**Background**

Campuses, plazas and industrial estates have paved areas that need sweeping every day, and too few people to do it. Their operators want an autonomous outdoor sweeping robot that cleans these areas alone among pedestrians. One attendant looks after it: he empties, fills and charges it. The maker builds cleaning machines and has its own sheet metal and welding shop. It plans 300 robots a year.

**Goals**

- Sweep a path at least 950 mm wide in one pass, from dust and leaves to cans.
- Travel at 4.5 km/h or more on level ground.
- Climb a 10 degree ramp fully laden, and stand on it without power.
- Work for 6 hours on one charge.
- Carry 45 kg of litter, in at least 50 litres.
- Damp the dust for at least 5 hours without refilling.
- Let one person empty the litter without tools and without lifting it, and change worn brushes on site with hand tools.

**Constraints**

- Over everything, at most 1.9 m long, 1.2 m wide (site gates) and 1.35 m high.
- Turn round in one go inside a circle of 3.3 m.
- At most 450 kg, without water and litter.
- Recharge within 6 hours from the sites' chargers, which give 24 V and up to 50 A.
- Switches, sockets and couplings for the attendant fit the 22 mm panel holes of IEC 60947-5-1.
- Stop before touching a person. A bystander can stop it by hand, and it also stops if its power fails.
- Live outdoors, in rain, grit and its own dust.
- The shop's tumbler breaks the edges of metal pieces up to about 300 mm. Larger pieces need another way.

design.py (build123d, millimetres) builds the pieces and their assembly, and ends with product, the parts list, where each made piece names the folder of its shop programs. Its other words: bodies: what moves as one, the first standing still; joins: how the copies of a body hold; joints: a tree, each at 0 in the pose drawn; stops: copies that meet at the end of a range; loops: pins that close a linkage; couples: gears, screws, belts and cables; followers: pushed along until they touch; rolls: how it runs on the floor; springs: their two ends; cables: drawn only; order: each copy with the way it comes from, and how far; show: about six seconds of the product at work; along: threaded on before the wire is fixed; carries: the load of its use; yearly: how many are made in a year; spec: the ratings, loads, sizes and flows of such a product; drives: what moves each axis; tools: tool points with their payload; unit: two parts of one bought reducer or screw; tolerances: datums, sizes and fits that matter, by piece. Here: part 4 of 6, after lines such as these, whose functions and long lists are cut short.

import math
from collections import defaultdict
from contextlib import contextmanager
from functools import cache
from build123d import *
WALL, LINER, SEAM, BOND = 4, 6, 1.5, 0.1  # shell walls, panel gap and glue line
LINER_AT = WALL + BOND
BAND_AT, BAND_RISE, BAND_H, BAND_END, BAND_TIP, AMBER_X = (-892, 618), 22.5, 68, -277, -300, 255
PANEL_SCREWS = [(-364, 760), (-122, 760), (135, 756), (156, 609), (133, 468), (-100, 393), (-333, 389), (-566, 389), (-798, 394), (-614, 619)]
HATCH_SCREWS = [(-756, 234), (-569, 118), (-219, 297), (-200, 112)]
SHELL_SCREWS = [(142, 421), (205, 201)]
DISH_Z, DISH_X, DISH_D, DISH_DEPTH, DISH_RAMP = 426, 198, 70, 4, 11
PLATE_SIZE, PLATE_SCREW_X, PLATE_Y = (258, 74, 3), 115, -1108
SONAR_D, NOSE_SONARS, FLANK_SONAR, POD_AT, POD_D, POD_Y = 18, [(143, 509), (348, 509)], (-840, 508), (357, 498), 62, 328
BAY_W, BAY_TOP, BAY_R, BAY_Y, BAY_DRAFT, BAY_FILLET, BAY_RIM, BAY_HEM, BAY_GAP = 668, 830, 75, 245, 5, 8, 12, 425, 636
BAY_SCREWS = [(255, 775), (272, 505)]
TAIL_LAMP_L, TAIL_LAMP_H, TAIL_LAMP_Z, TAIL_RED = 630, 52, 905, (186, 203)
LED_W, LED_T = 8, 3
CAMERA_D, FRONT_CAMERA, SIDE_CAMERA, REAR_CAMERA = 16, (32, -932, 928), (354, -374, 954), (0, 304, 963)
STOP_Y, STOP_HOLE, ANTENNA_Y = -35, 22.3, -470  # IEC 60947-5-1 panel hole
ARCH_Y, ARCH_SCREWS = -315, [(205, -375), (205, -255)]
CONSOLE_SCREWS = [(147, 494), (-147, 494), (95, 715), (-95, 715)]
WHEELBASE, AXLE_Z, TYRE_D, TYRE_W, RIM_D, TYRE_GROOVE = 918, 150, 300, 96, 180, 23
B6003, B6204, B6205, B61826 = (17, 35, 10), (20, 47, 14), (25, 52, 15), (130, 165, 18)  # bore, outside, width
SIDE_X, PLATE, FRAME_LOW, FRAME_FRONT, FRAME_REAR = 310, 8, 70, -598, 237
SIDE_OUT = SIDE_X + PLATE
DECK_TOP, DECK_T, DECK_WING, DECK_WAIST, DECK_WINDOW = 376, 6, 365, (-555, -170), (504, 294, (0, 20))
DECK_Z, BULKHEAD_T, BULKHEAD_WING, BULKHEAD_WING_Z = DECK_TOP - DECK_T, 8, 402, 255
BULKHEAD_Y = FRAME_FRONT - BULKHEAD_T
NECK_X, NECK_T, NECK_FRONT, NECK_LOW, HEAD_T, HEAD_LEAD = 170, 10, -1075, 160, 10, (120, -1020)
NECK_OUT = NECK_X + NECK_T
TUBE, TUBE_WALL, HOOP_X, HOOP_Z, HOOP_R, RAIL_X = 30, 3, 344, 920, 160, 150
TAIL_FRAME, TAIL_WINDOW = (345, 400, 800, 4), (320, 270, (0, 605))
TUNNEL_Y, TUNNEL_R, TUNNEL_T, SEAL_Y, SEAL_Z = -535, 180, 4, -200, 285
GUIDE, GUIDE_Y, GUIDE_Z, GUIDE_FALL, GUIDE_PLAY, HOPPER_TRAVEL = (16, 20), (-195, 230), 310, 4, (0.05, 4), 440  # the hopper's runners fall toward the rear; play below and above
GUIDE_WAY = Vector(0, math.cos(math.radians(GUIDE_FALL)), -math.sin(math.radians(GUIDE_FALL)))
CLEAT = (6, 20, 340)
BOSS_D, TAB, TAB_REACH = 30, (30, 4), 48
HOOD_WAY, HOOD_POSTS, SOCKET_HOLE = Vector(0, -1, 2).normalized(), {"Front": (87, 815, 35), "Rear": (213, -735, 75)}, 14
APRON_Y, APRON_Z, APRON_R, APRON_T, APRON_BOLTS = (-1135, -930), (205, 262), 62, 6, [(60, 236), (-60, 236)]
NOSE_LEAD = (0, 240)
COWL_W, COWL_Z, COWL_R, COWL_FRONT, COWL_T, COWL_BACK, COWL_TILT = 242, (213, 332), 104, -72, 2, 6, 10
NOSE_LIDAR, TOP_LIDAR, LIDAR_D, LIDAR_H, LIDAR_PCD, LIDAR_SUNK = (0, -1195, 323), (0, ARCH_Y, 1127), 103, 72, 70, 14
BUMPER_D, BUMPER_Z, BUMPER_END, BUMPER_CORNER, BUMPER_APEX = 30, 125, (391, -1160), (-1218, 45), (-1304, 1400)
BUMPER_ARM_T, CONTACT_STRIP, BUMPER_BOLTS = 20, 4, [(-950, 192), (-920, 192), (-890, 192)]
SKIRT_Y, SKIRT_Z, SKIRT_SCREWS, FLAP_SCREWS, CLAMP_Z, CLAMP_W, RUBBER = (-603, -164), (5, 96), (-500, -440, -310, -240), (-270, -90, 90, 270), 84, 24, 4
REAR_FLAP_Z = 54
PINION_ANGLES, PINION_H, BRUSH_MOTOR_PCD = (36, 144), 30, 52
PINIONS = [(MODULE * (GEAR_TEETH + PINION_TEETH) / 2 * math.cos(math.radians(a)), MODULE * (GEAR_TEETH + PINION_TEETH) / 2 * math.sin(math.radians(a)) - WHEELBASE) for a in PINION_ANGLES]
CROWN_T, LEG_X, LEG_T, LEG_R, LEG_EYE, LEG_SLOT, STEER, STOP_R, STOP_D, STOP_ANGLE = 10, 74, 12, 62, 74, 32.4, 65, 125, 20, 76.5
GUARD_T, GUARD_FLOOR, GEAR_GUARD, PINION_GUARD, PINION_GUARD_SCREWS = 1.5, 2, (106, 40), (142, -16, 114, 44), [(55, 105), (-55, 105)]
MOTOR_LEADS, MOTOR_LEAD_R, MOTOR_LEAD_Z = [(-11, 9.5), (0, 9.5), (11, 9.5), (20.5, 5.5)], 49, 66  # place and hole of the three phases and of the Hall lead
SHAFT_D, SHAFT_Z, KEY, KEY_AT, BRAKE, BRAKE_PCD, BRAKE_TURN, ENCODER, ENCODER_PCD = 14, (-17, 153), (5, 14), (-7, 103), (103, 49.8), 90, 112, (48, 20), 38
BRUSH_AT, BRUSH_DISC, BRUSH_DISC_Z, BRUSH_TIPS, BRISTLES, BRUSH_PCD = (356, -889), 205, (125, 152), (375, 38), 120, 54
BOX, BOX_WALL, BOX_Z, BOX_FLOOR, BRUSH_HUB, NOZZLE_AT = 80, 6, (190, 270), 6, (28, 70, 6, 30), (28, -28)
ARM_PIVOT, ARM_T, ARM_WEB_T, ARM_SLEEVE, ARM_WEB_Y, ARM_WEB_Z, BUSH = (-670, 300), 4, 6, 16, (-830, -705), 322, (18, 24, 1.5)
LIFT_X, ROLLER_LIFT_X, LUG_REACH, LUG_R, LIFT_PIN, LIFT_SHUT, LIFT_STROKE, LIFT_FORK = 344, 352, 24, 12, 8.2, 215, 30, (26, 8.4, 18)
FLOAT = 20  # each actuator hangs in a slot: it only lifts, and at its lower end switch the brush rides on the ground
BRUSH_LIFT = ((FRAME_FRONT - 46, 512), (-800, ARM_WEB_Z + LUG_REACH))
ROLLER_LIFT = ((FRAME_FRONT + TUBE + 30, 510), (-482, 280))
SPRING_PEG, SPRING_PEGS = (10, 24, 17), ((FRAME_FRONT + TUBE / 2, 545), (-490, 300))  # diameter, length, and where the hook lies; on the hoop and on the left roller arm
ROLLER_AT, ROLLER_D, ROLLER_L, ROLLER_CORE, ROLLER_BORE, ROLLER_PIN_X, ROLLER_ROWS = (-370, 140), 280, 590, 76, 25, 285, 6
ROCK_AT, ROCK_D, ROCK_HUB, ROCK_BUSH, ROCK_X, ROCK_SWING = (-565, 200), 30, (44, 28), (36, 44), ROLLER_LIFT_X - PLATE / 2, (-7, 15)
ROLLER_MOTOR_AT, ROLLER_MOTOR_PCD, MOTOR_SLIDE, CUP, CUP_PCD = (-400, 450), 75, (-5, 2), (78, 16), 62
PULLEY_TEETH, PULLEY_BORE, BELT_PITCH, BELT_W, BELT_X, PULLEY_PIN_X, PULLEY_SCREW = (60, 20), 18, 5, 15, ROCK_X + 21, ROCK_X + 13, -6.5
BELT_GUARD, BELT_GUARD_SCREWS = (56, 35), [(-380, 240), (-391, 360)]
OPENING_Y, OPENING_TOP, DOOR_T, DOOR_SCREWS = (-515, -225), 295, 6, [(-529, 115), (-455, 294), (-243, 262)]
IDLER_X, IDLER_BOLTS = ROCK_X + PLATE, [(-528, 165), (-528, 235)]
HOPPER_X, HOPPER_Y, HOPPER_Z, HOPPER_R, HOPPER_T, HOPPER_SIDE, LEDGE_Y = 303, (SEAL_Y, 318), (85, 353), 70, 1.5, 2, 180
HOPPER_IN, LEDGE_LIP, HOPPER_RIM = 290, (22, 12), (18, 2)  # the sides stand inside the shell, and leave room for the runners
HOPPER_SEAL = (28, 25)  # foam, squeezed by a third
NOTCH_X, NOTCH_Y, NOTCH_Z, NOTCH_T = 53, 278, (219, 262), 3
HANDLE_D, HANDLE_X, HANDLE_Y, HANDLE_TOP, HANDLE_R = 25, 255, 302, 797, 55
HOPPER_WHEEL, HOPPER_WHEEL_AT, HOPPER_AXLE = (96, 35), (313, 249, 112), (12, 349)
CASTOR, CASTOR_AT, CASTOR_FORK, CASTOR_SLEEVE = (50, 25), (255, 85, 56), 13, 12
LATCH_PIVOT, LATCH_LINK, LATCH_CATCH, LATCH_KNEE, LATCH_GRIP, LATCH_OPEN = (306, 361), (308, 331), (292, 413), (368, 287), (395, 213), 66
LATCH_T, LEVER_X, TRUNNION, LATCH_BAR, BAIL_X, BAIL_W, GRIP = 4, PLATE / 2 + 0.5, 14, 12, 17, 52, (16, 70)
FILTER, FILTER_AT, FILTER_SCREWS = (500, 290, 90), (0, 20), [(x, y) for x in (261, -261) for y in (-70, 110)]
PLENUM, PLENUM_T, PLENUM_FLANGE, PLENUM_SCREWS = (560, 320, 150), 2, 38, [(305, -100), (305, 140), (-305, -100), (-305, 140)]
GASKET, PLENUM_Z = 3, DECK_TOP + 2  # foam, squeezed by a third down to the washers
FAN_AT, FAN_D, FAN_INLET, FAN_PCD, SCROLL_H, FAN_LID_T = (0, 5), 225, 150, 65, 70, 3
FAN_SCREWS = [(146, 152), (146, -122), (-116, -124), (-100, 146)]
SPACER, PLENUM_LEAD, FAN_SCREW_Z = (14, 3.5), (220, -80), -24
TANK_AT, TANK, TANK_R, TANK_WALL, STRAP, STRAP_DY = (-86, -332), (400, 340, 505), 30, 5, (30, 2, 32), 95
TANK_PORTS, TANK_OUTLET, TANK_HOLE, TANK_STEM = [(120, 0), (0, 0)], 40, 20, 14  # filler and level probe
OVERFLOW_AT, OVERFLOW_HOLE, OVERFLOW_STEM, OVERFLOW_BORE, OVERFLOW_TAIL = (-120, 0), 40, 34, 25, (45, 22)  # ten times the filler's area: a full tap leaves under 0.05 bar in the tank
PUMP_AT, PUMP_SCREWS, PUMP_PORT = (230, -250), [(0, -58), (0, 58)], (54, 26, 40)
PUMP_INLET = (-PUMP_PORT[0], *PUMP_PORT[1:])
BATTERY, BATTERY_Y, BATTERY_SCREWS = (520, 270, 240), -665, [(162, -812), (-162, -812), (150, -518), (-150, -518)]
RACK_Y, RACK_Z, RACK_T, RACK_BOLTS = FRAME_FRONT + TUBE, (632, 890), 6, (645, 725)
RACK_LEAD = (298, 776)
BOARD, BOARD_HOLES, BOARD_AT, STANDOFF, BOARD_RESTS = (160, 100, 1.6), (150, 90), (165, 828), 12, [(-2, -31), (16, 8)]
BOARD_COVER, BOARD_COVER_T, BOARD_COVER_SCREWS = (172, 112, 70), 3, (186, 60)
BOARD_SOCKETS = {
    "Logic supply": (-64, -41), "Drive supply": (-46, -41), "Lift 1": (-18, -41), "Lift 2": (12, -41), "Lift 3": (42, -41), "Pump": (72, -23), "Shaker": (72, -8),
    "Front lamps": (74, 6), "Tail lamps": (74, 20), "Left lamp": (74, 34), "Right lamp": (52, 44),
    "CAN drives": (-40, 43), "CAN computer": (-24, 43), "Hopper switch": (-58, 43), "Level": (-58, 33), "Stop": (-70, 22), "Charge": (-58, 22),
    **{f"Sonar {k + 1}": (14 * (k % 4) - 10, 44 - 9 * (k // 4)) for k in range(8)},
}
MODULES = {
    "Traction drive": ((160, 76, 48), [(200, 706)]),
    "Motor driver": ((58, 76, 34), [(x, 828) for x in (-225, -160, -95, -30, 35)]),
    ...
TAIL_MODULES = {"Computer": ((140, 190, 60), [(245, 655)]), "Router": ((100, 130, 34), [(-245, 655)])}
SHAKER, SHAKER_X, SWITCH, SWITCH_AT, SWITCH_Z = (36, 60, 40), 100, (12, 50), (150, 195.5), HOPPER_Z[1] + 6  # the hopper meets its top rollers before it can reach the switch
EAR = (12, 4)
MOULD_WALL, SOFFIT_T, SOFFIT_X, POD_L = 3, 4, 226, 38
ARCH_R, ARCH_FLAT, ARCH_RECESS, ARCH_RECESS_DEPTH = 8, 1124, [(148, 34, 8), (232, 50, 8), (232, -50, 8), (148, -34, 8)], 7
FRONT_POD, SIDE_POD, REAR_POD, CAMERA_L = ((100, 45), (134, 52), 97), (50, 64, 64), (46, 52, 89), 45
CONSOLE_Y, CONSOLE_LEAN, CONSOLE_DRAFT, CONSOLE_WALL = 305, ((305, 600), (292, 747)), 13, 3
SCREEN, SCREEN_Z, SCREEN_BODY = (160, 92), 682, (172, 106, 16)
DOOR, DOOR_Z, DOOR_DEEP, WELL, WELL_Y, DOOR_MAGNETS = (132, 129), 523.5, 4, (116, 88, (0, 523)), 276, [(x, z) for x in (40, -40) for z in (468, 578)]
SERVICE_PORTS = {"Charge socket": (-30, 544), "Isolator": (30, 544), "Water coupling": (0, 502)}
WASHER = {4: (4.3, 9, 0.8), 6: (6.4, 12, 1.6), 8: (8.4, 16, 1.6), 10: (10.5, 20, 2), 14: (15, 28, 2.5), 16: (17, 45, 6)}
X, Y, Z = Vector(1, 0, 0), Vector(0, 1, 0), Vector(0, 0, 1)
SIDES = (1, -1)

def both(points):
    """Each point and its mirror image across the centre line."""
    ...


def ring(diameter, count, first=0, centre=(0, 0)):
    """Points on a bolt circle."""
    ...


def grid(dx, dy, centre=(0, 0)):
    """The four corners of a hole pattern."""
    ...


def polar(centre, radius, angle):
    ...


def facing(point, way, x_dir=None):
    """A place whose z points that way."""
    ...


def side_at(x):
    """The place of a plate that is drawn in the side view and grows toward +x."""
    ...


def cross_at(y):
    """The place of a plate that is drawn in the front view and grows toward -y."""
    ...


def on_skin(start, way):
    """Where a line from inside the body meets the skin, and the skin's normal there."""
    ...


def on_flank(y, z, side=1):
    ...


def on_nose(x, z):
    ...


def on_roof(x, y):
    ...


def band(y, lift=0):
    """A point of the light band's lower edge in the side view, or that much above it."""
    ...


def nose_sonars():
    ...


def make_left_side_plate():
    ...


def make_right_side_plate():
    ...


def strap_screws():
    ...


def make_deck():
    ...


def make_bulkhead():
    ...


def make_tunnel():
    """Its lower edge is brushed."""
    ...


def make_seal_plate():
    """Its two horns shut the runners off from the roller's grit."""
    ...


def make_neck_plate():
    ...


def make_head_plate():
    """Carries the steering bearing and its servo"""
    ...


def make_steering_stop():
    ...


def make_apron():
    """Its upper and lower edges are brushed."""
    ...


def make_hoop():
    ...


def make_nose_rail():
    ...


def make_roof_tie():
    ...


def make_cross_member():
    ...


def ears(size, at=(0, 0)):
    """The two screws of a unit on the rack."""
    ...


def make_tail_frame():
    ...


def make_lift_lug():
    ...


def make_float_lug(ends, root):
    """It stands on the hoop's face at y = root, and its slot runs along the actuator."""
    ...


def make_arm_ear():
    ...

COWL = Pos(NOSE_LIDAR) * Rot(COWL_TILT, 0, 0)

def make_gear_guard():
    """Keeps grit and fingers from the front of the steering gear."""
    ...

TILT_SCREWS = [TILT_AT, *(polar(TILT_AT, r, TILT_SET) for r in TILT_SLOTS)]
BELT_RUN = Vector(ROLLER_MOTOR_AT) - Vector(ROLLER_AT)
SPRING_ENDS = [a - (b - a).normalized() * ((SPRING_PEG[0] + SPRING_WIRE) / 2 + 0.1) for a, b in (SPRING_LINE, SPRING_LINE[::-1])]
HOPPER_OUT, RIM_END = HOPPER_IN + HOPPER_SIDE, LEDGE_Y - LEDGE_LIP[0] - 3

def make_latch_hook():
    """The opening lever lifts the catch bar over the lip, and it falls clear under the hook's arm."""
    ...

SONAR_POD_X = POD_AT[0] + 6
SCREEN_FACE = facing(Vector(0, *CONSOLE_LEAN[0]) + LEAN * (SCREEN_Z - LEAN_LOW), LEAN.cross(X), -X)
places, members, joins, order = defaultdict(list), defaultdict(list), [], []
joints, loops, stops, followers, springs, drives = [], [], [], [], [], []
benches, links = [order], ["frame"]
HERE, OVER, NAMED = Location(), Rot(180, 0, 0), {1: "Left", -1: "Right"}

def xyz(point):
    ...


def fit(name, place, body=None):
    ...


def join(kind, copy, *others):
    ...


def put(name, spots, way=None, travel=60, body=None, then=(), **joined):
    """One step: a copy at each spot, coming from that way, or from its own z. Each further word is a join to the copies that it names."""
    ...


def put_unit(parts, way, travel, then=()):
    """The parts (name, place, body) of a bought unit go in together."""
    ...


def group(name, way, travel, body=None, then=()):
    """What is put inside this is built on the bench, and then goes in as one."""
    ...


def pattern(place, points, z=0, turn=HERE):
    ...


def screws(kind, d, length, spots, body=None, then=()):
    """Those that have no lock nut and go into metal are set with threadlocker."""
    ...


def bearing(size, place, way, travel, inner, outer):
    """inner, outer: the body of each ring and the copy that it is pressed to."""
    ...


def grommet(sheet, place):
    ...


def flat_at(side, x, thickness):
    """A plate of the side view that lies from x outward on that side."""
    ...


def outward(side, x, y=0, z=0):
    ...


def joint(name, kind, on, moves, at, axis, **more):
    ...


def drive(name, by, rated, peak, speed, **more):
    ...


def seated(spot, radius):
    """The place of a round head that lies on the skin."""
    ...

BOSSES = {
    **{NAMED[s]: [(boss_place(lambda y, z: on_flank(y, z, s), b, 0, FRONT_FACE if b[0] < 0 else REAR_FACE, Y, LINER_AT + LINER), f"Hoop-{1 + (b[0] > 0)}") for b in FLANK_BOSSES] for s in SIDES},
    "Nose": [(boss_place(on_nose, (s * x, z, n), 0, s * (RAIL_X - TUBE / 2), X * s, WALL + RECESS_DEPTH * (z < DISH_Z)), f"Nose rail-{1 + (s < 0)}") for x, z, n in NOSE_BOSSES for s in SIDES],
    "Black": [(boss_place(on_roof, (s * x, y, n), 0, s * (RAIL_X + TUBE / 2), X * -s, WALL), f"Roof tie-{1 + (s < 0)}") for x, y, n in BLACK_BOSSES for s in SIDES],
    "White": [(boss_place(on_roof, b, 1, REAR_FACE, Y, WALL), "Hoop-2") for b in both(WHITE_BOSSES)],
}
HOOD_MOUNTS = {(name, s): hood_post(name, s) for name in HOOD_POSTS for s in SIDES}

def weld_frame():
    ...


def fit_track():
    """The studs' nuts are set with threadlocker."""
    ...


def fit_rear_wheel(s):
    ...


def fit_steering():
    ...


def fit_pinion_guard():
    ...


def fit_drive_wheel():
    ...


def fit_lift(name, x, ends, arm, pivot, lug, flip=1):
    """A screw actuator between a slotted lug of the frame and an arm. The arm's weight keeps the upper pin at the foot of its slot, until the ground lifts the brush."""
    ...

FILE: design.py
def fit_roller():
    shaft_at, rock_at = (Pos(0, *centre) * side_at(0) for centre in (ROLLER_AT, ROCK_AT))
    for s in SIDES:
        put("Rock bush", outward(s, SIDE_OUT, *ROCK_AT), press=f"{NAMED[s]} side plate-1")
    put("Rock shaft", rock_at, X, 800, "roller arms")
    with group("roller shaft", -X, 760, "roller"):
        shaft = put("Roller shaft", shaft_at)
        put("Dowel pin 8x50", shaft_at * facing((-25, 0, ROLLER_PIN_X), X), press=shaft)
    put("Roller brush", shaft_at, -X, 700, "roller")
    put("Roller sleeve", outward(-1, ROLLER_L / 2 + 0.2, *ROLLER_AT), travel=80, body="roller")
    put("Roller door", flat_at(-1, SIDE_OUT, DOOR_T), -X)
    screws("Bolt", 6, 12, [outward(-1, SIDE_OUT + DOOR_T, *p) for p in DOOR_SCREWS])
    motor_at = facing((ROCK_X, *ROLLER_MOTOR_AT), -X, Y)

    def arm_and_hub(s, travel):
        with group(f"{NAMED[s].lower()} arm and hub", X * s, travel, "roller arms"):
            arm = put(f"{NAMED[s]} roller arm", flat_at(s, ROCK_X, PLATE))
            put("Rock hub", outward(s, ROCK_X + PLATE, *ROCK_AT), weld=arm)
            if s > 0:
                put("Spring peg", outward(1, ROCK_X + PLATE, *SPRING_PEGS[1]) * OVER, X, weld=arm)

    seat = outward(1, ROCK_X, *ROLLER_AT)
    with group("left roller arm", X, 240, "roller arms"):
        cup = put("Bearing cup", seat)
        bearing(6204, seat * Pos(0, 0, -B6204[2]), X, 30, ("roller", shaft), ("roller arms", cup))
        arm_and_hub(1, 40)
        screws("Bolt", 6, 20, pattern(seat, ring(CUP_PCD, 3, 90), PLATE))
        motor = put_unit([("Roller motor", motor_at), ("Roller motor shaft", motor_at, "roller motor")], -X, 45)
        feet = pattern(outward(1, ROCK_X + PLATE, *ROLLER_MOTOR_AT), ring(ROLLER_MOTOR_PCD, 4, 45))
        put("Washer M6", feet)
        screws("Bolt", 6, 20, [foot * Pos(0, 0, WASHER[6][2]) for foot in feet])
    arm_and_hub(-1, 80)
    seat = outward(-1, IDLER_X, *ROLLER_AT)
    with group("idler", -X, 80, "roller arms"):
        cup = put("Bearing cup", seat)
        bearing(6204, seat * Pos(0, 0, -B6204[2]), -X, 30, ("roller",), ("roller arms", cup))
        put("Idler plate", flat_at(-1, IDLER_X, PLATE), -X)
        screws("Bolt", 6, 20, pattern(seat, ring(CUP_PCD, 3, 90), PLATE))
    screws("Bolt", 8, 16, [outward(-1, IDLER_X + PLATE, *p) for p in IDLER_BOLTS], "roller arms")
    for s in SIDES:
        cross = Pos(s * (ROCK_X + PLATE + ROCK_HUB[1] / 2), *ROCK_AT)
        screws("Bolt", 8, 55, cross * Pos(0, 0, ROCK_HUB[0] / 2), "roller arms")
        put("Lock nut M8", cross * OVER * Pos(0, 0, ROCK_HUB[0] / 2), body="roller arms")
    put("Roller pulley", outward(1, BELT_X, *ROLLER_AT), body="roller")
    put("Dowel pin 6x26", shaft_at * facing((-13, 0, PULLEY_PIN_X), X), body="roller", press=shaft)
    pulley = outward(1, BELT_X, *ROLLER_MOTOR_AT)
    put("Motor pulley", pulley, body="roller motor")
    screws("Set screw", 4, 6, pulley * facing((0, SHAFT_D / 2 + 5.99, PULLEY_SCREW), Y), "roller motor")
    put("Wide washer M8", outward(-1, IDLER_X, *ROLLER_AT), body="roller")
    screws("Bolt", 8, 16, outward(-1, IDLER_X + 2, *ROLLER_AT), "roller")
    benches[-1].append({"put": [fit("Belt", side_at(BELT_X), "roller arms")], "in_place": "wound"})  # it is slipped on slack, over the flanges
    face = side_at(ROCK_X + PLATE)
    with group("belt guard", X, 60, "roller arms"):
        cover = put("Belt cover", face * Pos(0, 0, BELT_GUARD[1]))
        put("Belt guard", face * Pos(*ROLLER_AT, 0.5) * Rot(0, 0, math.degrees(math.atan2(BELT_RUN.Y, BELT_RUN.X))), -X, weld=cover)
        put("Belt guard spacer", pattern(face, BELT_GUARD_SCREWS), -X, weld=cover)
    screws("Bolt", 6, 45, pattern(face, BELT_GUARD_SCREWS, BELT_GUARD[1] + GUARD_FLOOR), "roller arms")
    fit_lift("roller lift", -ROLLER_LIFT_X, ROLLER_LIFT, "roller arms", ROCK_AT, "Roller float lug-1", -1)
    spring = put("Roller spring", facing(SPRING_ENDS[0], SPRING_ENDS[1] - SPRING_ENDS[0], X.cross(SPRING_ENDS[1] - SPRING_ENDS[0])), X, 40)  # it carries half the weight of roller, motor and arms, and leaves about 100 N on the ground
    springs.append({"copy": spring, "from": ["frame", xyz(SPRING_ENDS[0])], "to": ["roller arms", xyz(SPRING_ENDS[1])]})
    joint("roller", "hinge", "roller arms", "roller", shaft_at.position, -X)  # it sweeps forward, and throws up the tunnel and over itself
    joint("roller motor", "hinge", "roller arms", "roller motor", motor_at.position, -X)
    drive("roller", motor, 7.6, 11.5, 3600)


def fit_skirts():
    for s, x in ((1, SIDE_OUT), (-1, SIDE_OUT + DOOR_T)):
        put("Skirt", flat_at(s, x, RUBBER), -Z, 100)
        put("Skirt clamp", flat_at(s, x + RUBBER, 2), -Z, 100)
        screws("Button screw", 6, 12, [outward(s, x + RUBBER + 2, y, CLAMP_Z) for y in SKIRT_SCREWS])
    for flap, y, z in (("Front flap", BULKHEAD_Y, CLAMP_Z), ("Rear flap", SEAL_Y - DECK_T, REAR_FLAP_Z)):
        at = cross_at(y) * Pos(0, z)
        put(flap, at, -Z, 80)
        put("Flap clamp", at * Pos(0, 0, RUBBER), -Z, 80)
        screws("Button screw", 6, 12, pattern(at, [(x, 0) for x in FLAP_SCREWS], RUBBER + 2))


def fit_side_brush(s):
    side, (x, y) = NAMED[s].lower(), BRUSH_AT
    arm, brush, at, half = f"{side} arm", f"{side} brush", Pos(s * x, y), BOX / 2
    for k, ear in zip(SIDES, (2, 1)):
        put("Arm bush", facing((s * (x + k * (half - 2)), *ARM_PIVOT), X * s * k), travel=20, press=f"Arm ear-{ear + 2 * (s < 0)}")
    put("Arm sleeve", outward(s, x - half, *ARM_PIVOT), travel=90, body=arm)
    with group(arm, -Y, 120, arm):
        web = put("Brush arm web", Pos(s * x, 0, ARM_WEB_Z - ARM_WEB_T))
        for k in SIDES:
            put("Brush arm cheek", flat_at(s, x + k * (half + ARM_T / 2) - ARM_T / 2, ARM_T), X * s * k, weld=web)
        put("Lift lug", facing((s * LIFT_X, *BRUSH_LIFT[1]), X, Z), Z, weld=web)
        with group(f"{side} brush head", -Y, 120):
            box = put("Brush box", at * Pos(0, 0, BOX_Z[0]))
            floor = at * Pos(0, 0, BOX_Z[0] - BOX_FLOOR) * Rot(0, 0, -90 * (s < 0))
            put("Brush box floor", floor, -Z, weld=box)
            put("Nozzle", at * Pos(s * NOZZLE_AT[0], NOZZLE_AT[1], BOX_Z[0] - BOX_FLOOR), -Z, 22)
            motor = put_unit([("Brush motor", at * Pos(0, 0, BOX_Z[0])), ("Brush motor shaft", at * Pos(0, 0, BOX_Z[0]), brush)], Z, 130)
            screws("Socket screw", 5, 12, pattern(floor, ring(BRUSH_MOTOR_PCD, 4, 45), 0, OVER))
            hub = at * Pos(0, 0, BRUSH_DISC_Z[1])
            with group(brush, -Z, 60, brush):
                put("Side brush", at)
                put("Brush hub", hub)
                screws("Bolt", 6, 16, pattern(hub, ring(BRUSH_PCD, 3), BRUSH_HUB[2]))
            screws("Set screw", 5, 8, hub * facing((0, SHAFT_D / 2 + 7.99, BRUSH_HUB[3] - 8), Y), brush)
        for k in SIDES:
            screws("Flange screw", 6, 10, [facing((s * x + k * (half + ARM_T), *p), X * k) for p in TILT_SCREWS])
    screws("Bolt", 10, 100, outward(s, x + half + ARM_T, *ARM_PIVOT), arm)
    put("Lock nut M10", facing((s * (x - half - ARM_T), *ARM_PIVOT), X * -s), travel=20, body=arm)
    fit_lift(f"{side} lift", s * LIFT_X, BRUSH_LIFT, arm, ARM_PIVOT, f"Brush float lug-{1 + (s < 0)}")
    joint(brush, "hinge", arm, brush, hub.position, Z * -s)
    drive(brush, motor, 6.5, 13, 720)


def fit_module(name, size, place, length=10):
    put(name, place, travel=80)
    screws("Socket screw", 4, length, pattern(place, ears(size), EAR[1]))


def fit_air_and_water():
    deck, box = Pos(0, 0, DECK_TOP), Pos(0, 0, PLENUM_Z)
    put("Hopper seal", Pos(0, 0, DECK_Z - HOPPER_SEAL[1]), Y, 450, glue="Deck-1")
    put("Thin nut M12x1", deck * Pos(SWITCH_AT))
    put("Hopper switch", Pos(*SWITCH_AT, SWITCH_Z))
    put("Thin nut M12x1", Pos(*SWITCH_AT, DECK_Z) * OVER, travel=30)
    put("Plenum gasket", deck * Pos(FILTER_AT), glue="Deck-1")
    put("Wide washer M6", pattern(deck, PLENUM_SCREWS), travel=20)
    fan = box * Pos(*FAN_AT, PLENUM[2])
    with group("filter box", Z, 150, then=[Y * -60, X * 700]):
        plenum = put("Plenum", box)
        for s in SIDES:
            put("Plenum end", box * cross_at(FILTER_AT[1] + s * (PLENUM[1] - PLENUM_T) / 2 + PLENUM_T / 2), Y * s, weld=plenum)
        grommet("Plenum", box * Pos(*PLENUM_LEAD, PLENUM[2]))
        put("Clinch nut M6", pattern(fan, FAN_SCREWS, -PLENUM_T, OVER), press=plenum)
        with group("fan", Z, 80):
            lid = put("Fan lid", fan * Pos(0, 0, SCROLL_H))
            put("Fan scroll", fan, -Z, weld=lid)
            put("Fan spacer", pattern(fan, FAN_SCREWS), -Z, weld=lid)
            face = fan * Pos(0, 0, SCROLL_H + FAN_LID_T)
            motor = put_unit([("Fan motor", face), ("Fan motor shaft", face, "fan")], Z, 50)
            screws("Socket screw", 5, 12, pattern(face, ring(FAN_PCD, 4, 45), -FAN_LID_T, OVER))
            put("Impeller", face, -Z, 80, "fan")
            screws("Set screw", 5, 8, face * facing((0, SHAFT_D / 2 + 7.99, FAN_SCREW_Z), Y), "fan", [Z * -100])
        screws("Bolt", 6, 80, pattern(face, FAN_SCREWS))
    screws("Bolt", 6, 10, pattern(box, PLENUM_SCREWS, PLENUM_T))
    joint("fan", "hinge", "frame", "fan", face.position, Z)
    drive("fan", motor, 0.8, 2, 18000)
    tank = deck * Pos(TANK_AT)

    def connect(place, fitting="Tank connector", bush="Tank seal", travel=45):
        seal = put(bush, place, travel=30, snap=shell)
        put(fitting, place, travel=travel, press=seal)

    with group("tank", Z, CLEAT[1] + 1, then=[X * -520]):
        shell = put("Water tank", tank)
        connect(tank * facing((TANK[0] / 2 - (TANK[2] / 2 - TANK_OUTLET) * math.tan(math.radians(1)), 0, TANK_OUTLET), X))
        put("Tank strap", pattern(tank, [(0, STRAP_DY), (0, -STRAP_DY)]), travel=520)
    filler, probe, overflow = pattern(tank, [*TANK_PORTS, OVERFLOW_AT], TANK[2])
    connect(filler)
    connect(probe, "Level probe", travel=TANK[2])
    connect(overflow, "Overflow elbow", "Overflow seal")
    for x, y in strap_screws():
        screws("Bolt", 6, 8, deck * Pos(x, y, STRAP[1]), then=[X * math.copysign(45, x), Z * 700])
    pump = deck * Pos(PUMP_AT)
    with group("pump", Z, 100, then=[X * 500]):
        put("Pump", pump)
        put("Inlet elbow", pump * facing(PUMP_INLET, -X, -Y), travel=30)
        put("Hose branch", pump * facing(PUMP_PORT, X, Z), travel=30)
    screws("Bolt", 6, 10, pattern(pump, PUMP_SCREWS, 4))


RACK, TAIL_RACK = cross_at(RACK_Y), cross_at(FRAME_REAR)


def fit_electrics():
    put("Battery", Pos(0, BATTERY_Y, DECK_TOP), Z, CLEAT[1] + 2, then=[Y * 400, X * 700])
    for x, y in BATTERY_SCREWS:
        screws("Bolt", 6, 12, Pos(x, y, DECK_TOP + 4), then=[X * math.copysign(300, x)])
    with group("rack", Y, 110):
        rack = put("Rack", RACK * Pos(0, 0, -RACK_T))
        grommet("Rack", RACK * Pos(RACK_LEAD))
        put("Standoff", pattern(RACK, grid(*BOARD_HOLES, BOARD_AT), -RACK_T), Y, press=rack)
        put("Board rest", pattern(RACK * Pos(BOARD_AT), BOARD_RESTS), glue=rack)
        put("Control board", RACK * Pos(*BOARD_AT, STANDOFF - RACK_T))
        screws("Socket screw", 3, 6, pattern(RACK, grid(*BOARD_HOLES, BOARD_AT), STANDOFF - RACK_T + BOARD[2]))
        put("Board gasket", RACK * Pos(BOARD_AT), glue=rack)
        with group("board cover", -Y, 40):
            put("Board cover", RACK * Pos(BOARD_AT))
            grommet("Board cover", RACK * Pos(*BOARD_AT, BOARD_COVER[2]))
        screws("Socket screw", 4, 14, pattern(RACK, grid(*BOARD_COVER_SCREWS, BOARD_AT), 8))
        for name, (size, spots) in MODULES.items():
            for spot in spots:
                fit_module(name, size, RACK * Pos(spot))
    bolts = both([(HOOP_X, z) for z in RACK_BOLTS])
    screws("Bolt", 6, 45, pattern(RACK, bolts, TUBE))
    put("Lock nut M6", pattern(RACK, bolts, -RACK_T, OVER), travel=20)


def fit_filter():
    """It goes up into its box from the hopper's bay, and is changed there by hand, with the hopper out."""
    flange = Pos(0, 0, DECK_Z - 4)
    with group("filter", -Z, 170, then=[Y * 560]):
        put("Filter", flange * Pos(FILTER_AT))
        fit_module("Shaker motor", SHAKER, flange * Pos(FILTER_AT[0] + SHAKER_X, FILTER_AT[1], FILTER[2]) * Rot(0, 0, 90), 12)
    screws("Thumb screw", 6, 10, pattern(flange, FILTER_SCREWS, 0, OVER))


def fit_computers():
    for name, (size, spots) in TAIL_MODULES.items():
        place = TAIL_RACK * Pos(spots[0])
        put("Clinch stud", pattern(place, ears(size), -TAIL_FRAME[3]), Y, press="Tail frame-1")
        put(name, place, travel=110, then=[Z * 500])
        put("Lock nut M4", pattern(place, ears(size), EAR[1]), travel=130, then=[Z * 500])


def bond_bosses(shell, copy):
    for (place, length, _), _ in BOSSES[shell]:
        boss = put(f"Shell boss {length}", place * Pos(0, 0, -length), travel=20, glue=copy)
        put("Insert M6x12", place, travel=16, press=boss)


def screw_bosses(shell):
    """Each screw is brought in by hand, through the open roof or a service opening."""
    for (place, _, _), _ in BOSSES[shell]:
        x, y, z = start = (place * Pos(0, 0, TAB[1] + 18)).position
        s = math.copysign(1, x)
        way = {"Nose": [(x, -1012, z), (x, -1012, 1100)],
               "White": [(x, y, 860), (s * 60, -60, 860), (s * 60, -60, 1150)],
               "Black": [(s * 305, y, z - 12), (s * 305, y, 640), (s * 600, y, 640)],
               }.get(shell, [(s * 292, min(y, 150), z), (s * 292, min(y, 110), z), (s * 292, min(y, 110), 1100)])
        spots = [start, *map(Vector, way)]
        screws("Flange bolt", 6, 16, place * Pos(0, 0, TAB[1]), then=[b - a for a, b in zip(spots, spots[1:]) if a != b])


def fit_panel_unit(name, place, thickness, thread=22):
    put(name, place)
    put(f"Panel nut M{thread}", place * Pos(0, 0, -thickness) * OVER, travel=50)


def fit_camera(name, shell, point, way):
    fairing = put(name, HERE, way, glue=shell)
    put("Camera", facing(point, way), glue=fairing)


def fit_lidar(place):
    put_unit([(f"Lidar {part}", place) for part in ("base", "window", "cap")], Plane(place).z_dir, 40)


def skin_screws(points, s):
    for p in points:
        screws("Flange screw", 6, 10, seated(on_flank(*p, s), 6.8))

def fit_body():
    for s in SIDES:
        side, out = NAMED[s], X * s
        with group(f"{side.lower()} flank", out, 180):
            liner = put(f"{side} liner", HERE)
            for p, n in (on_flank(*q, s) for q in PANEL_SCREWS + HATCH_SCREWS + SHELL_SCREWS):
                put("Insert M6x6", facing(p - n * LINER_AT, n), travel=10, press=liner)
            shell = put(f"{side} side shell", HERE, out, glue=liner)
            lens = put(f"{side} side lens", HERE, out, glue=liner)
            put(f"{side} LED strip", HERE, -out, glue=lens)
            put("Sonar", seated(on_flank(*FLANK_SONAR, s), 11), snap=shell)
            skin_screws(SHELL_SCREWS, s)
            bond_bosses(side, liner)
        screw_bosses(side)
    with group("nose", -Y, 200):
        shell = put("Nose shell", HERE)
        lenses = [put(name, HERE, Z, glue=shell) for name in ("Front lens", "Left corner lens", "Right corner lens")]
        put("Front LED strip", HERE, Y, 200, glue=lenses)
        for k, spot in enumerate(nose_sonars()):
            put("Wide sonar" if k in (2, 3) else "Sonar", facing(*spot), snap=shell)
        pad, face = put("Nose pad", HERE, -Y, glue=shell), cross_at(PLATE_Y) * Pos(0, DISH_Z)
        put("Insert M4x6", pattern(face, both([(PLATE_SCREW_X, 0)])), press=pad)
        put("Nose plate", face)
        screws("Button screw", 4, 8, pattern(face, both([(PLATE_SCREW_X, 0)]), PLATE_SIZE[2]))
        bond_bosses("Nose", shell)
    screw_bosses("Nose")
    with group("tail", Y + Z * 0.6, 50, then=[Y * 110]):
        shell = put("Tail shell", HERE)
        lenses = [put(name, HERE, Y, glue=shell) for name in ("Tail lens", "Left tail lens", "Right tail lens")]
        put("Tail LED strip", HERE, -Y, 120, glue=lenses)
        put("Tail seal", HERE, -Y - Z * 0.6, 60, glue=shell)
        fit_camera("Rear pod", shell, REAR_CAMERA, Y)
        for s in SIDES:
            fairing = put(f"{NAMED[s]} sonar pod", HERE, Y, glue=shell)
            put("Rear sonar", facing((s * SONAR_POD_X, POD_Y, POD_AT[1]), Y), glue=fairing)
        with group("console", Y, 60):
            console = put("Console", HERE)
            put("Insert M4x6", pattern(cross_at(BAY_Y), CONSOLE_SCREWS), press=console)
            put("Touch screen", SCREEN_FACE * Pos(0, 0, -CONSOLE_WALL - 0.1), -Y, glue=console)
            for name, (x, z) in SERVICE_PORTS.items():
                fit_panel_unit(name, facing((x, WELL_Y, z), Y, X), CONSOLE_WALL)
            put("Magnet", pattern(cross_at(CONSOLE_Y - DOOR_DEEP), DOOR_MAGNETS), Y, glue=console)
        screws("Socket screw", 4, 10, pattern(cross_at(BAY_Y - WALL), CONSOLE_SCREWS))
    screws("Flange screw", 6, 12, [facing((x, BAY_Y, z), Y) for x, z in both(BAY_SCREWS)])
    with group("console door", Y, 40):
        door = put("Console door", facing((0, CONSOLE_Y - DOOR_DEEP, DOOR_Z), Y, -X))
        for k, magnet in enumerate(put("Magnet", pattern(cross_at(CONSOLE_Y - DOOR_DEEP + 2), DOOR_MAGNETS), glue=door)):
            join("magnet", magnet, f"Magnet-{k + 1}")
    with group("rear roof", Z, 150):
        roof = put("White roof", HERE)
        put("Roof seal", HERE, -Z, 60, glue=roof)
        bond_bosses("White", roof)
    screw_bosses("White")
    with group("roof", Z, 200):
        roof, seats, top = put("Black roof", HERE), [on_roof(*p) for p in both(ARCH_SCREWS)], Pos(TOP_LIDAR)
        with group("arch", Z, 60):
            arch = put("Arch", HERE)
            put("Lidar platform", Pos(0, ARCH_Y))
            fit_lidar(top)
            screws("Socket screw", 4, 12, pattern(top, ring(LIDAR_PCD, 4, 45), ARCH_FLAT - MOULD_WALL - TOP_LIDAR[2], OVER))
            soffit = put("Arch soffit", HERE, -Z, 130, glue=arch)
            for p, n in seats:
                put("Insert M5x6", facing(p + n * 0.3, -n), travel=12, press=soffit)
        for p, n in seats:
            screws("Socket screw", 5, 10, facing(p - n * (WALL + 0.02), -n))
        fit_panel_unit("Stop button", facing(*on_roof(0, STOP_Y)), WALL + 0.1)
        fit_panel_unit("Antenna", facing(*on_roof(0, ANTENNA_Y)), WALL + 0.05, 12)
        for s, point in zip(SIDES, both([SIDE_CAMERA])):
            fit_camera(f"{NAMED[s]} pod", roof, point, X * s)
        put("Hood seal", HERE, -Z, 60, glue=roof)
        bond_bosses("Black", roof)
    screw_bosses("Black")
    with group("hood", HOOD_WAY, 200):
        hood = put("Hood", HERE)
        fit_camera("Front pod", hood, FRONT_CAMERA, -Y)
        for k, ((name, _), (place, _, foot, _)) in enumerate(HOOD_MOUNTS.items(), 1):
            post = put(f"{name} hood post", place, travel=20, glue=hood)
            put("Insert M6x12", foot, travel=16, press=post)
            put("Ball stud", foot, travel=10, snap=f"Hood socket-{k}")
    for s in SIDES:
        put(f"{NAMED[s]} service panel", HERE, X * s)
        put(f"{NAMED[s]} hatch", HERE, X * s)
        skin_screws(PANEL_SCREWS + HATCH_SCREWS, s)


def fit_bumper_and_cowl():
    with group("cowl", -Y, 60):
        back = put("Cowl back", cross_at(APRON_Y[0]))
        wall = put("Cowl wall", COWL, -Y, weld=back)
        put("Cowl floor", COWL * Pos(0, 0, -LIDAR_SUNK - DECK_T), weld=wall)
        put("Cowl top", COWL * Pos(0, 0, -COWL_T), weld=wall)
        fit_lidar(COWL * Pos(0, 0, -LIDAR_SUNK))
        screws("Socket screw", 4, 12, pattern(COWL, ring(LIDAR_PCD, 4, 45), -LIDAR_SUNK - DECK_T, OVER))
    screws("Bolt", 6, 12, [facing((x, APRON_Y[0] + APRON_T, z), Y) for x, z in APRON_BOLTS])
    grommet("Cowl back", facing((0, APRON_Y[0] + APRON_T, NOSE_LEAD[1]), Y))
    with group("bumper", -Y, 200):
        tube = put("Bumper", Pos(0, 0, BUMPER_Z))
        put("Bumper arm", [flat_at(s, NECK_OUT, BUMPER_ARM_T) for s in SIDES], Y, weld=tube)
        put("Contact strip", Pos(0, 0, BUMPER_Z), -Y, 200, glue=tube)
        put("Bumper plug", [facing((*p, BUMPER_Z), Y) for p in both([BUMPER_END])], press=tube)
    for s in SIDES:
        screws("Bolt", 10, 30, [outward(s, NECK_OUT + BUMPER_ARM_T, *p) for p in BUMPER_BOLTS])


def along_bail(at):
    """The place of a cross bar of the bail, with its holes along the pull."""
    return facing((0, *at), X, Vector(0, *LATCH_CATCH) - Vector(0, *LATCH_LINK))


def fit_hopper():
    """The hopper rolls down its track, away from the seal, and stands on its own rollers after about 310 of the way. Laden, it takes about 100 N at the handle."""
    with group("hopper", GUIDE_WAY, HOPPER_TRAVEL, "hopper", then=[Y * 140]):
        shell = put("Hopper shell", HERE)
        sides = [put("Hopper side", flat_at(s, HOPPER_IN, HOPPER_SIDE), X * s, weld=shell) for s in SIDES]
        cheeks = put("Recess cheek", [flat_at(s, NOTCH_X - HOPPER_T, HOPPER_T) for s in SIDES], Y, weld=shell)
        recess = put("Hopper recess", side_at(0), Y, weld=[shell, *cheeks])
        lug = put("Latch lug", side_at(0), Y, weld=recess)
        for s, side in zip(SIDES, sides):
            put("Hopper beam", facing((s * NOTCH_X, HOPPER_Y[1] - HOPPER_T - TUBE / 2, HOPPER_Z[1] - HOPPER_T - TUBE / 2), X * s, Y), -Z, 40, then=[Y * -200], weld=[shell, side])
        put("Hopper handle", cross_at(HANDLE_Y), Z, weld=shell)
        put("Hopper axle", Pos(0, *HOPPER_WHEEL_AT[1:]) * side_at(0), X, 700, weld=sides)
        for s, side in zip(SIDES, sides):
            put("Guide bar", facing((s * (HOPPER_OUT + GUIDE[0] / 2), sum(GUIDE_Y) / 2, GUIDE_Z), GUIDE_WAY, -X), X * s, weld=side)
            put("Hopper rim", flat_at(s, HOPPER_IN - HOPPER_RIM[0], HOPPER_RIM[0]), Z, weld=side)
            put("Castor lug", [Pos(0, *CASTOR_AT[1:]) * flat_at(s, CASTOR_AT[0] + x, LATCH_T) for x in (CASTOR_FORK, -CASTOR_FORK - LATCH_T)], -Z, weld=shell)
        for s in SIDES:
            wheel, castor = (f"{NAMED[s].lower()} hopper {word}" for word in ("wheel", "castor"))
            put("Hopper wheel", outward(s, *HOPPER_WHEEL_AT), travel=70, body=wheel)
            put("Washer M10", outward(s, HOPPER_AXLE[1], *HOPPER_WHEEL_AT[1:]))
            put("Lock nut M10", outward(s, HOPPER_AXLE[1] + WASHER[10][2], *HOPPER_WHEEL_AT[1:]))
            at = outward(s, *CASTOR_AT)
            with group(castor, -Z, 60):
                put("Castor wheel", at, body=castor)
                put("Castor sleeve", at, travel=30)
            screws("Bolt", 8, 45, at * Pos(0, 0, CASTOR_FORK + LATCH_T))
            put("Lock nut M8", at * Pos(0, 0, -CASTOR_FORK - LATCH_T) * OVER)
            joint(wheel, "hinge", "hopper", wheel, outward(s, *HOPPER_WHEEL_AT).position, X)
            joint(castor, "hinge", "hopper", castor, at.position, X)
        with group("latch lever", Y, 80, "latch lever"):
            grip = put("Latch grip", Pos(0, *LATCH_GRIP) * side_at(0))
            for s in SIDES:
                put("Latch lever", flat_at(s, LEVER_X, LATCH_T), X * s, weld=grip)
            trunnion = put("Latch trunnion", along_bail(LATCH_LINK), X, 60, "latch bail")
            for s in SIDES:
                put("Washer M14", outward(s, LEVER_X + LATCH_T + 0.1, *LATCH_LINK), travel=40, body="latch bail")
        put("Latch rivet", outward(1, LEVER_X + LATCH_T, *LATCH_PIVOT), travel=25, body="latch lever")
    links.append("latch bail")
    catch = put("Catch bar", along_bail(LATCH_CATCH), X, 40)
    for s in SIDES:
        put("Nut M6", along_bail(LATCH_LINK) * facing((TRUNNION / 2, 0, s * BAIL_X), X, Z), travel=5, then=[X * s * 18, Y * 80])
        screws("Bolt", 6, 100, along_bail(LATCH_LINK) * facing((-TRUNNION / 2, 0, s * BAIL_X), -X, Z))
    links.pop()
    joint("hopper", "slide", "frame", "hopper", (0, 0, GUIDE_Z), GUIDE_WAY, range=[0, HOPPER_TRAVEL], comes_out=True, after={"latch": LATCH_OPEN})
    joint("latch", "hinge", "hopper", "latch lever", (0, *LATCH_PIVOT), X, range=[0, LATCH_OPEN], holds_by="hand")  # only open is it held by hand; shut, the bail's pull keeps it on its stop past centre
    joint("bail", "hinge", "latch lever", "latch bail", (0, *LATCH_LINK), X, range=[-75, 5])
    followers.append({"joint": "bail", "between": [catch, "Latch hook-1"], "toward": 1})
    stops.extend({"joint": "latch", "at": angle, "between": [trunnion, lug]} for angle in (0, LATCH_OPEN))
    stops.append({"joint": "hopper", "at": 0, "between": [shell, "Seal plate-1"]})


weld_frame()
fit_track()
fit_steering()
fit_pinion_guard()
fit_drive_wheel()
fit_electrics()
fit_air_and_water()
fit_computers()
fit_roller()
fit_skirts()
for hand in SIDES:
    fit_rear_wheel(hand)
    fit_side_brush(hand)
fit_body()
fit_bumper_and_cowl()
fit_filter()
fit_hopper()


# ---------------------------------------------------------------- harness and hoses
def lead(d, *points, finish="black rubber"):
    """A cable through points (x, y, z) of the frame, or (body, x, y, z)."""
    named = [(p[0], Vector(*p[1:])) if isinstance(p[0], str) else ("frame", Vector(*p)) for p in points]
    ways = [(named[min(k + 1, len(named) - 1)][1] - spot).normalized() + (spot - named[max(k - 1, 0)][1]).normalized() if 0 < k < len(named) - 1
            else named[k + (k == 0)][1] - named[k - (k > 0)][1] for k, (_, spot) in enumerate(named)]
    return {"d": d, "finish": finish, "through": [[body, xyz(spot), xyz(way.normalized())] for (body, spot), way in zip(named, ways)]}


def plug(name, copy=0, shift=0):
    """A unit's plug, and a point in front of it."""
    (_, h, d), spots = {**MODULES, **TAIL_MODULES}[name]
    (x, z), face = spots[copy], RACK_Y if name in MODULES else FRAME_REAR
    return [(x + shift, face - depth, z - h / 2 + 10) for depth in (d - 6, max(d + 35, 95))]


def terminal(name):
    """A socket of the control board, and its lead's way out through its own place in the cover's entry seal."""
    (x, y), k = BOARD_SOCKETS[name], list(BOARD_SOCKETS).index(name)
    u, v = polar((0, 0), 3.5 * math.sqrt(k + 0.5), 137.5 * k)
    face, high = STANDOFF - RACK_T + BOARD[2], BOARD_COVER[2]
    return [(BOARD_AT[0] + a, RACK_Y - depth, BOARD_AT[1] + b) for a, b, depth in ((x, y, face), (0.85 * x + 0.15 * u, 0.85 * y + 0.15 * v, 32), (u, v, high - 10), (u, v, high + 25))]


def aft(k):
    """The k-th place of the bundle that runs through the rack and along the tank."""
    x, z = (RACK_LEAD[0] + 9 * (k % 3 - 1), RACK_LEAD[1] + 9 * (k // 3 - 1)) if k < 9 else (RACK_LEAD[0] - 15, RACK_LEAD[1] + 4)
    return [(x, RACK_Y - 60, z), (x, RACK_Y + 40, z)]


def lift_plug(x, ends, flip=1):
    anchor, pin = (Vector(x, *end) for end in ends)
    return tuple((facing(anchor, pin - anchor, X * flip) * Pos(0, 59, FLOAT + 36)).position)


def behind(spot, depth, run=35):
    point, normal = spot
    return [tuple(point - normal * d) for d in (depth + run, depth)]


def to_the_fork(k, x, z):
    """The k-th lead's way down beside the battery, in through the neck plate's window, and in a free loop behind the wheel to the fork, which it meets at x and z."""
    y = -770 + 11 * k
    return [(285, y, 655), (288, y, 420), (260, y, z), (NECK_X + 5, y, z), (70, y + 25, z), ("fork", x, 125 - WHEELBASE, z), ("fork", x, LEG_R - WHEELBASE, z)]


def motor_lead(k, y, hole):
    z = AXLE_Z + 146 - 10 * k
    return lead(hole - 0.5, *plug("Traction drive", shift=10 * k), *to_the_fork(k, MOTOR_LEAD_Z, z), *[("fork", MOTOR_LEAD_Z, y - WHEELBASE, h) for h in (z - 36, AXLE_Z + MOTOR_LEAD_R + 10)])


RED, HOSE, POSTS = "red rubber", "blue plastic", [[(x, BATTERY_Y - 70, DECK_TOP + BATTERY[2] + h) for h in (12, 50)] for x in (60, -60)]
PORTS = {name: [(x, 205, z + 25), (x, WELL_Y - 26, z)] for name, (x, z) in SERVICE_PORTS.items()}
LEFT_RUN = lambda z: [(280, -730, z), (295, -600, 600 + (z - 660) / 3), (295, -480, z - 40), (165, 100, z - 10), (130, 200, z - 40)]
TANK_TOP, PUMP_Z = DECK_TOP + TANK[2] + 24, DECK_TOP + PUMP_PORT[2]
FILLER, PROBE, VENT = ((TANK_AT[0] + x, TANK_AT[1] + y) for x, y in [*TANK_PORTS, OVERFLOW_AT])
VENT_Z, SONARS = DECK_TOP + TANK[2] + OVERFLOW_TAIL[1], nose_sonars() + [on_flank(*FLANK_SONAR, s) for s in SIDES]
# Supply: battery 25.6 V 200 Ah, with its own protection board > fuse 150 A > isolator > contactor 150 A, with precharge > drive rail, 24 V, 165 A for seconds.
# Every return goes to the return bar, and from there to the battery; the frame carries no current. Every unit and plug on the rack is sealed, and the board has its box.
# Charging: socket > charge relay > fuse 70 A > battery. Only the charger's pilot pin closes the relay, so the socket is dead without it; the relay's signal contact tells the board, which then doesn't drive.
# Drive rail: traction drive 90 A (motor on three cores of 16 mm2, Hall lead, 24 V brake, 5 V wheel encoder); through the fuse box, five drivers of 40 A: roller, fan, steering (with its encoder), right and left brush;
#   and through its 15 A way the board's power side: three lifts (2 A each), pump and shaker.
# Logic rail, 24 V 20 A: isolator > the fuse block's 20 A way > safety relay, the board's logic side and lamps, and the converter, which gives 12 V 15 A to the computer. It feeds no motor.
# The computer feeds router, screen and lidars at 12 V, and cameras and rear sonars at 5 V, through their data leads.
# Control board: CAN to the computer, and from drive to drive; outputs for white, red, left amber and right amber; a socket for each of eight sonars; inputs for stop, charging, hopper switch and water level.
# Stop: the button's two contacts go to the safety relay's two channels, and the bumper's contact strip to its 8k2 input. Its three contacts open the contactor's coil, the traction drive's
#   safe torque off, and the brake's coil itself, so the brake closes whatever the motor feeds back. Lidars and sonars slow and stop the machine before it touches; the strip is the last resort.
# Water: coupling > tank > pump > branch > two nozzles; the tank breathes and overflows through the wide hose on the right. Air: tunnel > hopper > filter > fan > body > open underside.
cables = [
    lead(11, *POSTS[0], *plug("Fuse holder", shift=6)[::-1], finish=RED),
    lead(11, *plug("Fuse holder", shift=-6), *LEFT_RUN(660), *PORTS["Isolator"], finish=RED),
    lead(11, *plug("Contactor", shift=-12), *LEFT_RUN(696), (44, 210, 586), (36, WELL_Y - 26, 548), finish=RED),
    lead(11, *plug("Contactor", shift=12), *plug("Traction drive", shift=-60)[::-1], finish=RED),
    lead(11, *plug("Contactor"), *plug("Fuse box", shift=6)[::-1], finish=RED),
    lead(11, *plug("Contactor", shift=-22), *plug("Fuse holder", shift=-18)[::-1], finish=RED),
    lead(8, *plug("Fuse holder", shift=18), *plug("Charge relay", shift=6)[::-1], finish=RED),
    lead(6, *plug("Fuse holder", shift=12), *plug("Converter", shift=-18)[::-1], finish=RED),
    lead(5, *plug("Fuse box", shift=-8), *terminal("Drive supply")[::-1]),
    lead(4, *plug("Charge relay", shift=-6), *terminal("Charge")[::-1]),
    lead(11, *POSTS[1], *plug("Return bar", shift=8)[::-1]),
    lead(11, *plug("Return bar", shift=-4), *plug("Traction drive", shift=-40)[::-1]),
    *[lead(d, *plug(name), (-280, -720, 660 + k), (-305, -600, 600 + k), (-310, -480, 620 + k), (-305, -120, 640 + k), (-170, 150, 650 + k), (-130, 200, 630 + k), *[(x + k, y, z) for x, y, z in PORTS["Charge socket"]], finish=finish)
      for name, d, k, finish in (("Charge relay", 8, 5, RED), ("Return bar", 8, -5, "black rubber"), ("Charge relay", 3, 0, "black rubber"))],
    *[lead(6, *plug("Fuse box"), *plug("Motor driver", k, -18)[::-1], finish=RED) for k in range(5)],
    *[lead(6, *plug("Return bar"), *plug(name, k, -10)[::-1]) for name, k in [("Converter", 0)] + [("Motor driver", k) for k in range(5)]],
    lead(5, *plug("Safety relay"), *plug("Contactor", shift=20)[::-1]),
    lead(5, *plug("Safety relay", shift=5), *plug("Traction drive", shift=48)[::-1]),
    lead(4, *plug("Safety relay", shift=-14), *terminal("Stop")[::-1]),
    lead(5, *plug("Converter", shift=10), *terminal("Logic supply")[::-1]),
    lead(5, *plug("Converter", shift=-30), *plug("Safety relay", shift=10)[::-1]),
    lead(4, *plug("Safety relay", shift=-5), (-150, -880, 690), (100, -980, 620), (126, HEAD_LEAD[1], 430), (126, HEAD_LEAD[1], 340), (135, -1040, 260), (160, -1050, 170), (176, -1080, 132), (176, -1200, 130), (176, -1246, 144), (176, -1265, BUMPER_Z + 15.5)),
    lead(4, *terminal("CAN drives"), *plug("Traction drive", shift=-20)[::-1]),
    lead(4, *plug("Traction drive", shift=-28), *plug("Motor driver", 4, 4)[::-1]),
    *[lead(4, *plug("Motor driver", k + 1, -3), *plug("Motor driver", k, 4)[::-1]) for k in range(4)],
    *[motor_lead(k, *at) for k, at in enumerate(MOTOR_LEADS)],
    lead(4, *plug("Safety relay", shift=15), (100, -790, 690), *to_the_fork(4, 94, 256), ("fork", 112, -WHEELBASE + 40, AXLE_Z + 70), ("fork", 112, -WHEELBASE + 36.5, AXLE_Z + 36.5)),
    lead(5, *plug("Traction drive", shift=60), *to_the_fork(5, 101, 248), ("fork", 140, -WHEELBASE + 10, AXLE_Z + 68), ("fork", 146, -WHEELBASE, AXLE_Z + ENCODER[0] / 2)),
    lead(8, *plug("Motor driver", 2, 12), (20, -820, 680), (*PINIONS[0], 620), (*PINIONS[0], DECK_TOP + 190)),
    lead(5, *plug("Motor driver", 2, 20), (-70, -830, 660), (*PINIONS[1], 520), (*PINIONS[1], DECK_TOP + 60)),
    *[lead(7, *plug("Motor driver", 3 + (s > 0), 12), (s * 280, -800, 660), (s * 310, -860, 480), (f"{NAMED[s].lower()} arm", s * BRUSH_AT[0], BRUSH_AT[1], 390), (f"{NAMED[s].lower()} arm", s * BRUSH_AT[0], BRUSH_AT[1], BOX_Z[0] + 150)) for s in SIDES],
    *[lead(5, *terminal(f"Lift {1 + (s < 0)}"), (s * 290, -730, 680), (s * LIFT_X, -735, 580), (f"{NAMED[s].lower()} lift case", *lift_plug(s * LIFT_X, BRUSH_LIFT))) for s in SIDES],
    lead(5, *terminal("Lift 3"), (-280, -700, 650), (-300, -600, 580), (-322, -470, 560), ("roller lift case", *lift_plug(-ROLLER_LIFT_X, ROLLER_LIFT, -1))),
    lead(9, *plug("Motor driver", 0, 12), *aft(0), (220, -460, 620), ("roller arms", 170, ROLLER_MOTOR_AT[0], 540), ("roller arms", 170, ROLLER_MOTOR_AT[0], ROLLER_MOTOR_AT[1] + 43.5)),
    lead(8, *plug("Motor driver", 1, 12), *aft(1), (180, -100, 780), (*FAN_AT, 760), (*FAN_AT, PLENUM_Z + PLENUM[2] + SCROLL_H + FAN_LID_T + 110)),
    lead(5, *terminal("Pump"), *aft(2), (260, -330, 600), (PUMP_AT[0], PUMP_AT[1] - 20, 500), (PUMP_AT[0], PUMP_AT[1] - 20, DECK_TOP + 68)),
    lead(5, *terminal("Shaker"), *aft(3), (235, -160, 640), (*PLENUM_LEAD, PLENUM_Z + PLENUM[2] + 20), (*PLENUM_LEAD, PLENUM_Z + PLENUM[2] - 10), (180, 90, DECK_TOP + 125), (60, -80, DECK_TOP + 125), (SHAKER_X, FILTER_AT[1] - SHAKER[0] / 2, DECK_TOP + 105)),  # with slack to let the filter down
    lead(4, *terminal("Level"), *aft(9), (240, -440, 850), (180, -410, 890), (110, -400, 895), (0, -390, TANK_TOP + 50), (PROBE[0] + 25, PROBE[1] - 20, TANK_TOP + 65), (*PROBE, TANK_TOP + 30), (*PROBE, TANK_TOP)),
    lead(7, *plug("Converter", shift=-10), *aft(4), (270, 0, 700), *plug("Computer", shift=50)[::-1]),
    lead(5, *terminal("CAN computer"), *aft(5), (280, 0, 720), *plug("Computer", shift=35)[::-1]),
    lead(5, *plug("Safety relay", shift=-10), *aft(6), (200, -200, 850), (60, -80, 870), *behind(on_roof(0, STOP_Y), 47, 50)),
    lead(4, *terminal("Tail lamps"), *aft(7), (250, 100, 850), (120, 220, 880), (100, 280, TAIL_LAMP_Z), tuple(on_skin((100, 0, TAIL_LAMP_Z), Y)[0] - Y * (LINER_AT + LED_T))),
    lead(4, *terminal("Hopper switch"), *aft(8), (315, 60, 560), (300, 195, 480), (*SWITCH_AT, 450), (*SWITCH_AT, SWITCH_Z + SWITCH[1])),
    *[lead(4, *terminal(f"{NAMED[s]} lamp"), (s * 290, -720, 760), *behind(on_flank(*band(-700, BAND_H / 2), s), LINER_AT + LED_T)) for s in SIDES],
    lead(4, *terminal("Front lamps"), (40, -900, 700), *behind(on_nose(0, band(-1082, BAND_H / 2)[1]), LINER_AT + LED_T)),
    *[lead(4, *terminal(f"Sonar {k}"), (math.copysign(220, spot[0].X), -860, 660), *behind(spot, 20, 40)) for k, spot in enumerate(SONARS[2:], 3)],
    *[lead(4, *terminal(f"Sonar {1 + (s < 0)}"), (s * 220, -860, 660), (s * 205, -1040, 530), *(tuple(p - n * 14 + X * s * x) for x in (40, SONAR_D / 2))) for s, (p, n) in zip(SIDES, SONARS)],
    *[lead(4, *plug("Computer", shift=-55), (186, 140, 568), (178, 192, 550), (s * 130, 197, 550), (s * 290, 190, 538), (s * 330, 180, 512), (s * 378, 190, 502), (s * 372, 250, POD_AT[1]), (s * SONAR_POD_X, 290, POD_AT[1]), (s * SONAR_POD_X, POD_Y - 8, POD_AT[1])) for s in SIDES],
    lead(6, *plug("Computer", shift=20), (240, -60, 840), (240, -240, 880), (215, ARCH_Y, 960), (205, ARCH_Y, 1030), (130, ARCH_Y, 1082), (55, ARCH_Y, 1110), (8, ARCH_Y, 1114), TOP_LIDAR),
    lead(6, *plug("Computer", shift=5), (310, -200, 600), (295, -600, 560), (280, -860, 500), (117, HEAD_LEAD[1], 430), (117, HEAD_LEAD[1], 340), (90, -1080, 280), (10, -1100, 250), (0, -1125, NOSE_LEAD[1]), (0, -1150, NOSE_LEAD[1]), (0, -1190, 270), tuple((COWL * Pos(0, 0, -LIDAR_SUNK)).position)),
    lead(4, *plug("Computer", shift=-10), (100, 0, 860), (70, -200, 950), (70, -520, 970), (40, -760, 940), (FRONT_CAMERA[0], FRONT_CAMERA[1] + CAMERA_L, FRONT_CAMERA[2])),
    *[lead(4, *plug("Computer", shift=-20), (s * 100, 40, 850), (s * 260, -100, 860), (s * 270, -300, 920), (s * 270, *SIDE_CAMERA[1:]), (s * (SIDE_CAMERA[0] - CAMERA_L), *SIDE_CAMERA[1:])) for s in SIDES],
    lead(4, *plug("Computer", shift=-30), (40, 120, 900), (0, 190, REAR_CAMERA[2]), (0, REAR_CAMERA[1] - CAMERA_L, REAR_CAMERA[2])),
    lead(6, *plug("Computer", shift=-40), (60, 170, 690), (0, 230, SCREEN_Z), tuple((SCREEN_FACE * Pos(0, 0, -CONSOLE_WALL - SCREEN_BODY[2])).position)),
    lead(5, *plug("Computer", shift=-48), (185, 135, 625), (0, 130, 660), (-205, 135, 630), *plug("Router", shift=20)[::-1]),
    lead(4, *plug("Router", shift=-20), (-100, 0, 860), (-60, -200, 950), (-40, -400, 970), *behind(on_roof(0, ANTENNA_Y), 16, 25)),
    lead(12, *PORTS["Water coupling"][::-1], (10, 200, 640), (60, 150, 760), (50, -150, 930), (*FILLER, TANK_TOP + 50), (*FILLER, TANK_TOP), finish=HOSE),
    lead(OVERFLOW_BORE + 7, (VENT[0] - OVERFLOW_TAIL[0], VENT[1], VENT_Z), (-320, -315, VENT_Z - 45), (-345, -250, 720), (-342, -192, 480), (-342, -192, 330), finish=HOSE),
    lead(12, (TANK_AT[0] + TANK[0] / 2 + 20, TANK_AT[1], PUMP_Z), (152, -322, PUMP_Z), *[(PUMP_AT[0] + PUMP_INLET[0] - 13, PUMP_AT[1] + PUMP_INLET[1] - run, PUMP_Z) for run in (66, 14)], finish=HOSE),
    *[lead(6, *[(PUMP_AT[0] + PUMP_PORT[0] + 13, PUMP_AT[1] + PUMP_PORT[1] + 6.5 * s, PUMP_Z + up) for up in (14, 40)], (300, -290, 530), (300, -480, 560), (300, -620, 570), (290, -830, 590), (s * 300, -860, 560), (s * 380, -850, 440),
           *[(f"{NAMED[s].lower()} arm", s * (BRUSH_AT[0] + NOZZLE_AT[0]), BRUSH_AT[1] + NOZZLE_AT[1], z) for z in (350, BOX_Z[0] + 10)], finish=HOSE) for s in SIDES],
]


def placed(name, piece):
    return [place * piece for place in places[name]]


if __name__ == "__main__":
    assembly = Compound(children=[
        *placed("Deck", make_deck()),  # Deck
        *placed("Left side plate", make_left_side_plate()),  # Left side plate
        *placed("Right side plate", make_right_side_plate()),  # Right side plate
        *placed("Bulkhead", make_bulkhead()),  # Bulkhead
        *placed("Tunnel", make_tunnel()),  # Tunnel
        *placed("Seal plate", make_seal_plate()),  # Seal plate
        *placed("Head plate", make_head_plate()),  # Head plate
        *placed("Steering stop", make_steering_stop()),  # Steering stop
        *placed("Gear guard", make_gear_guard()),  # Gear guard
        *placed("Neck plate", make_neck_plate()),  # Neck plate

        *placed("Apron", make_apron()),  # Apron
        *placed("Hoop", make_hoop()),  # Hoop
        *placed("Cross member", make_cross_member()),  # Cross member
        *placed("Roof tie", make_roof_tie()),  # Roof tie
        *placed("Nose rail", make_nose_rail()),  # Nose rail
        *placed("Tail frame", make_tail_frame()),  # Tail frame
        *placed("Latch hook", make_latch_hook()),  # Latch hook
        *placed("Arm ear", make_arm_ear()),  # Arm ear
        *placed("Lift lug", make_lift_lug()),  # Lift lug
        *placed("Brush float lug", make_float_lug(BRUSH_LIFT, FRAME_FRONT)),  # Brush float lug
        *placed("Roller float lug", make_float_lug(ROLLER_LIFT, FRAME_FRONT + TUBE)),  # Roller float lug
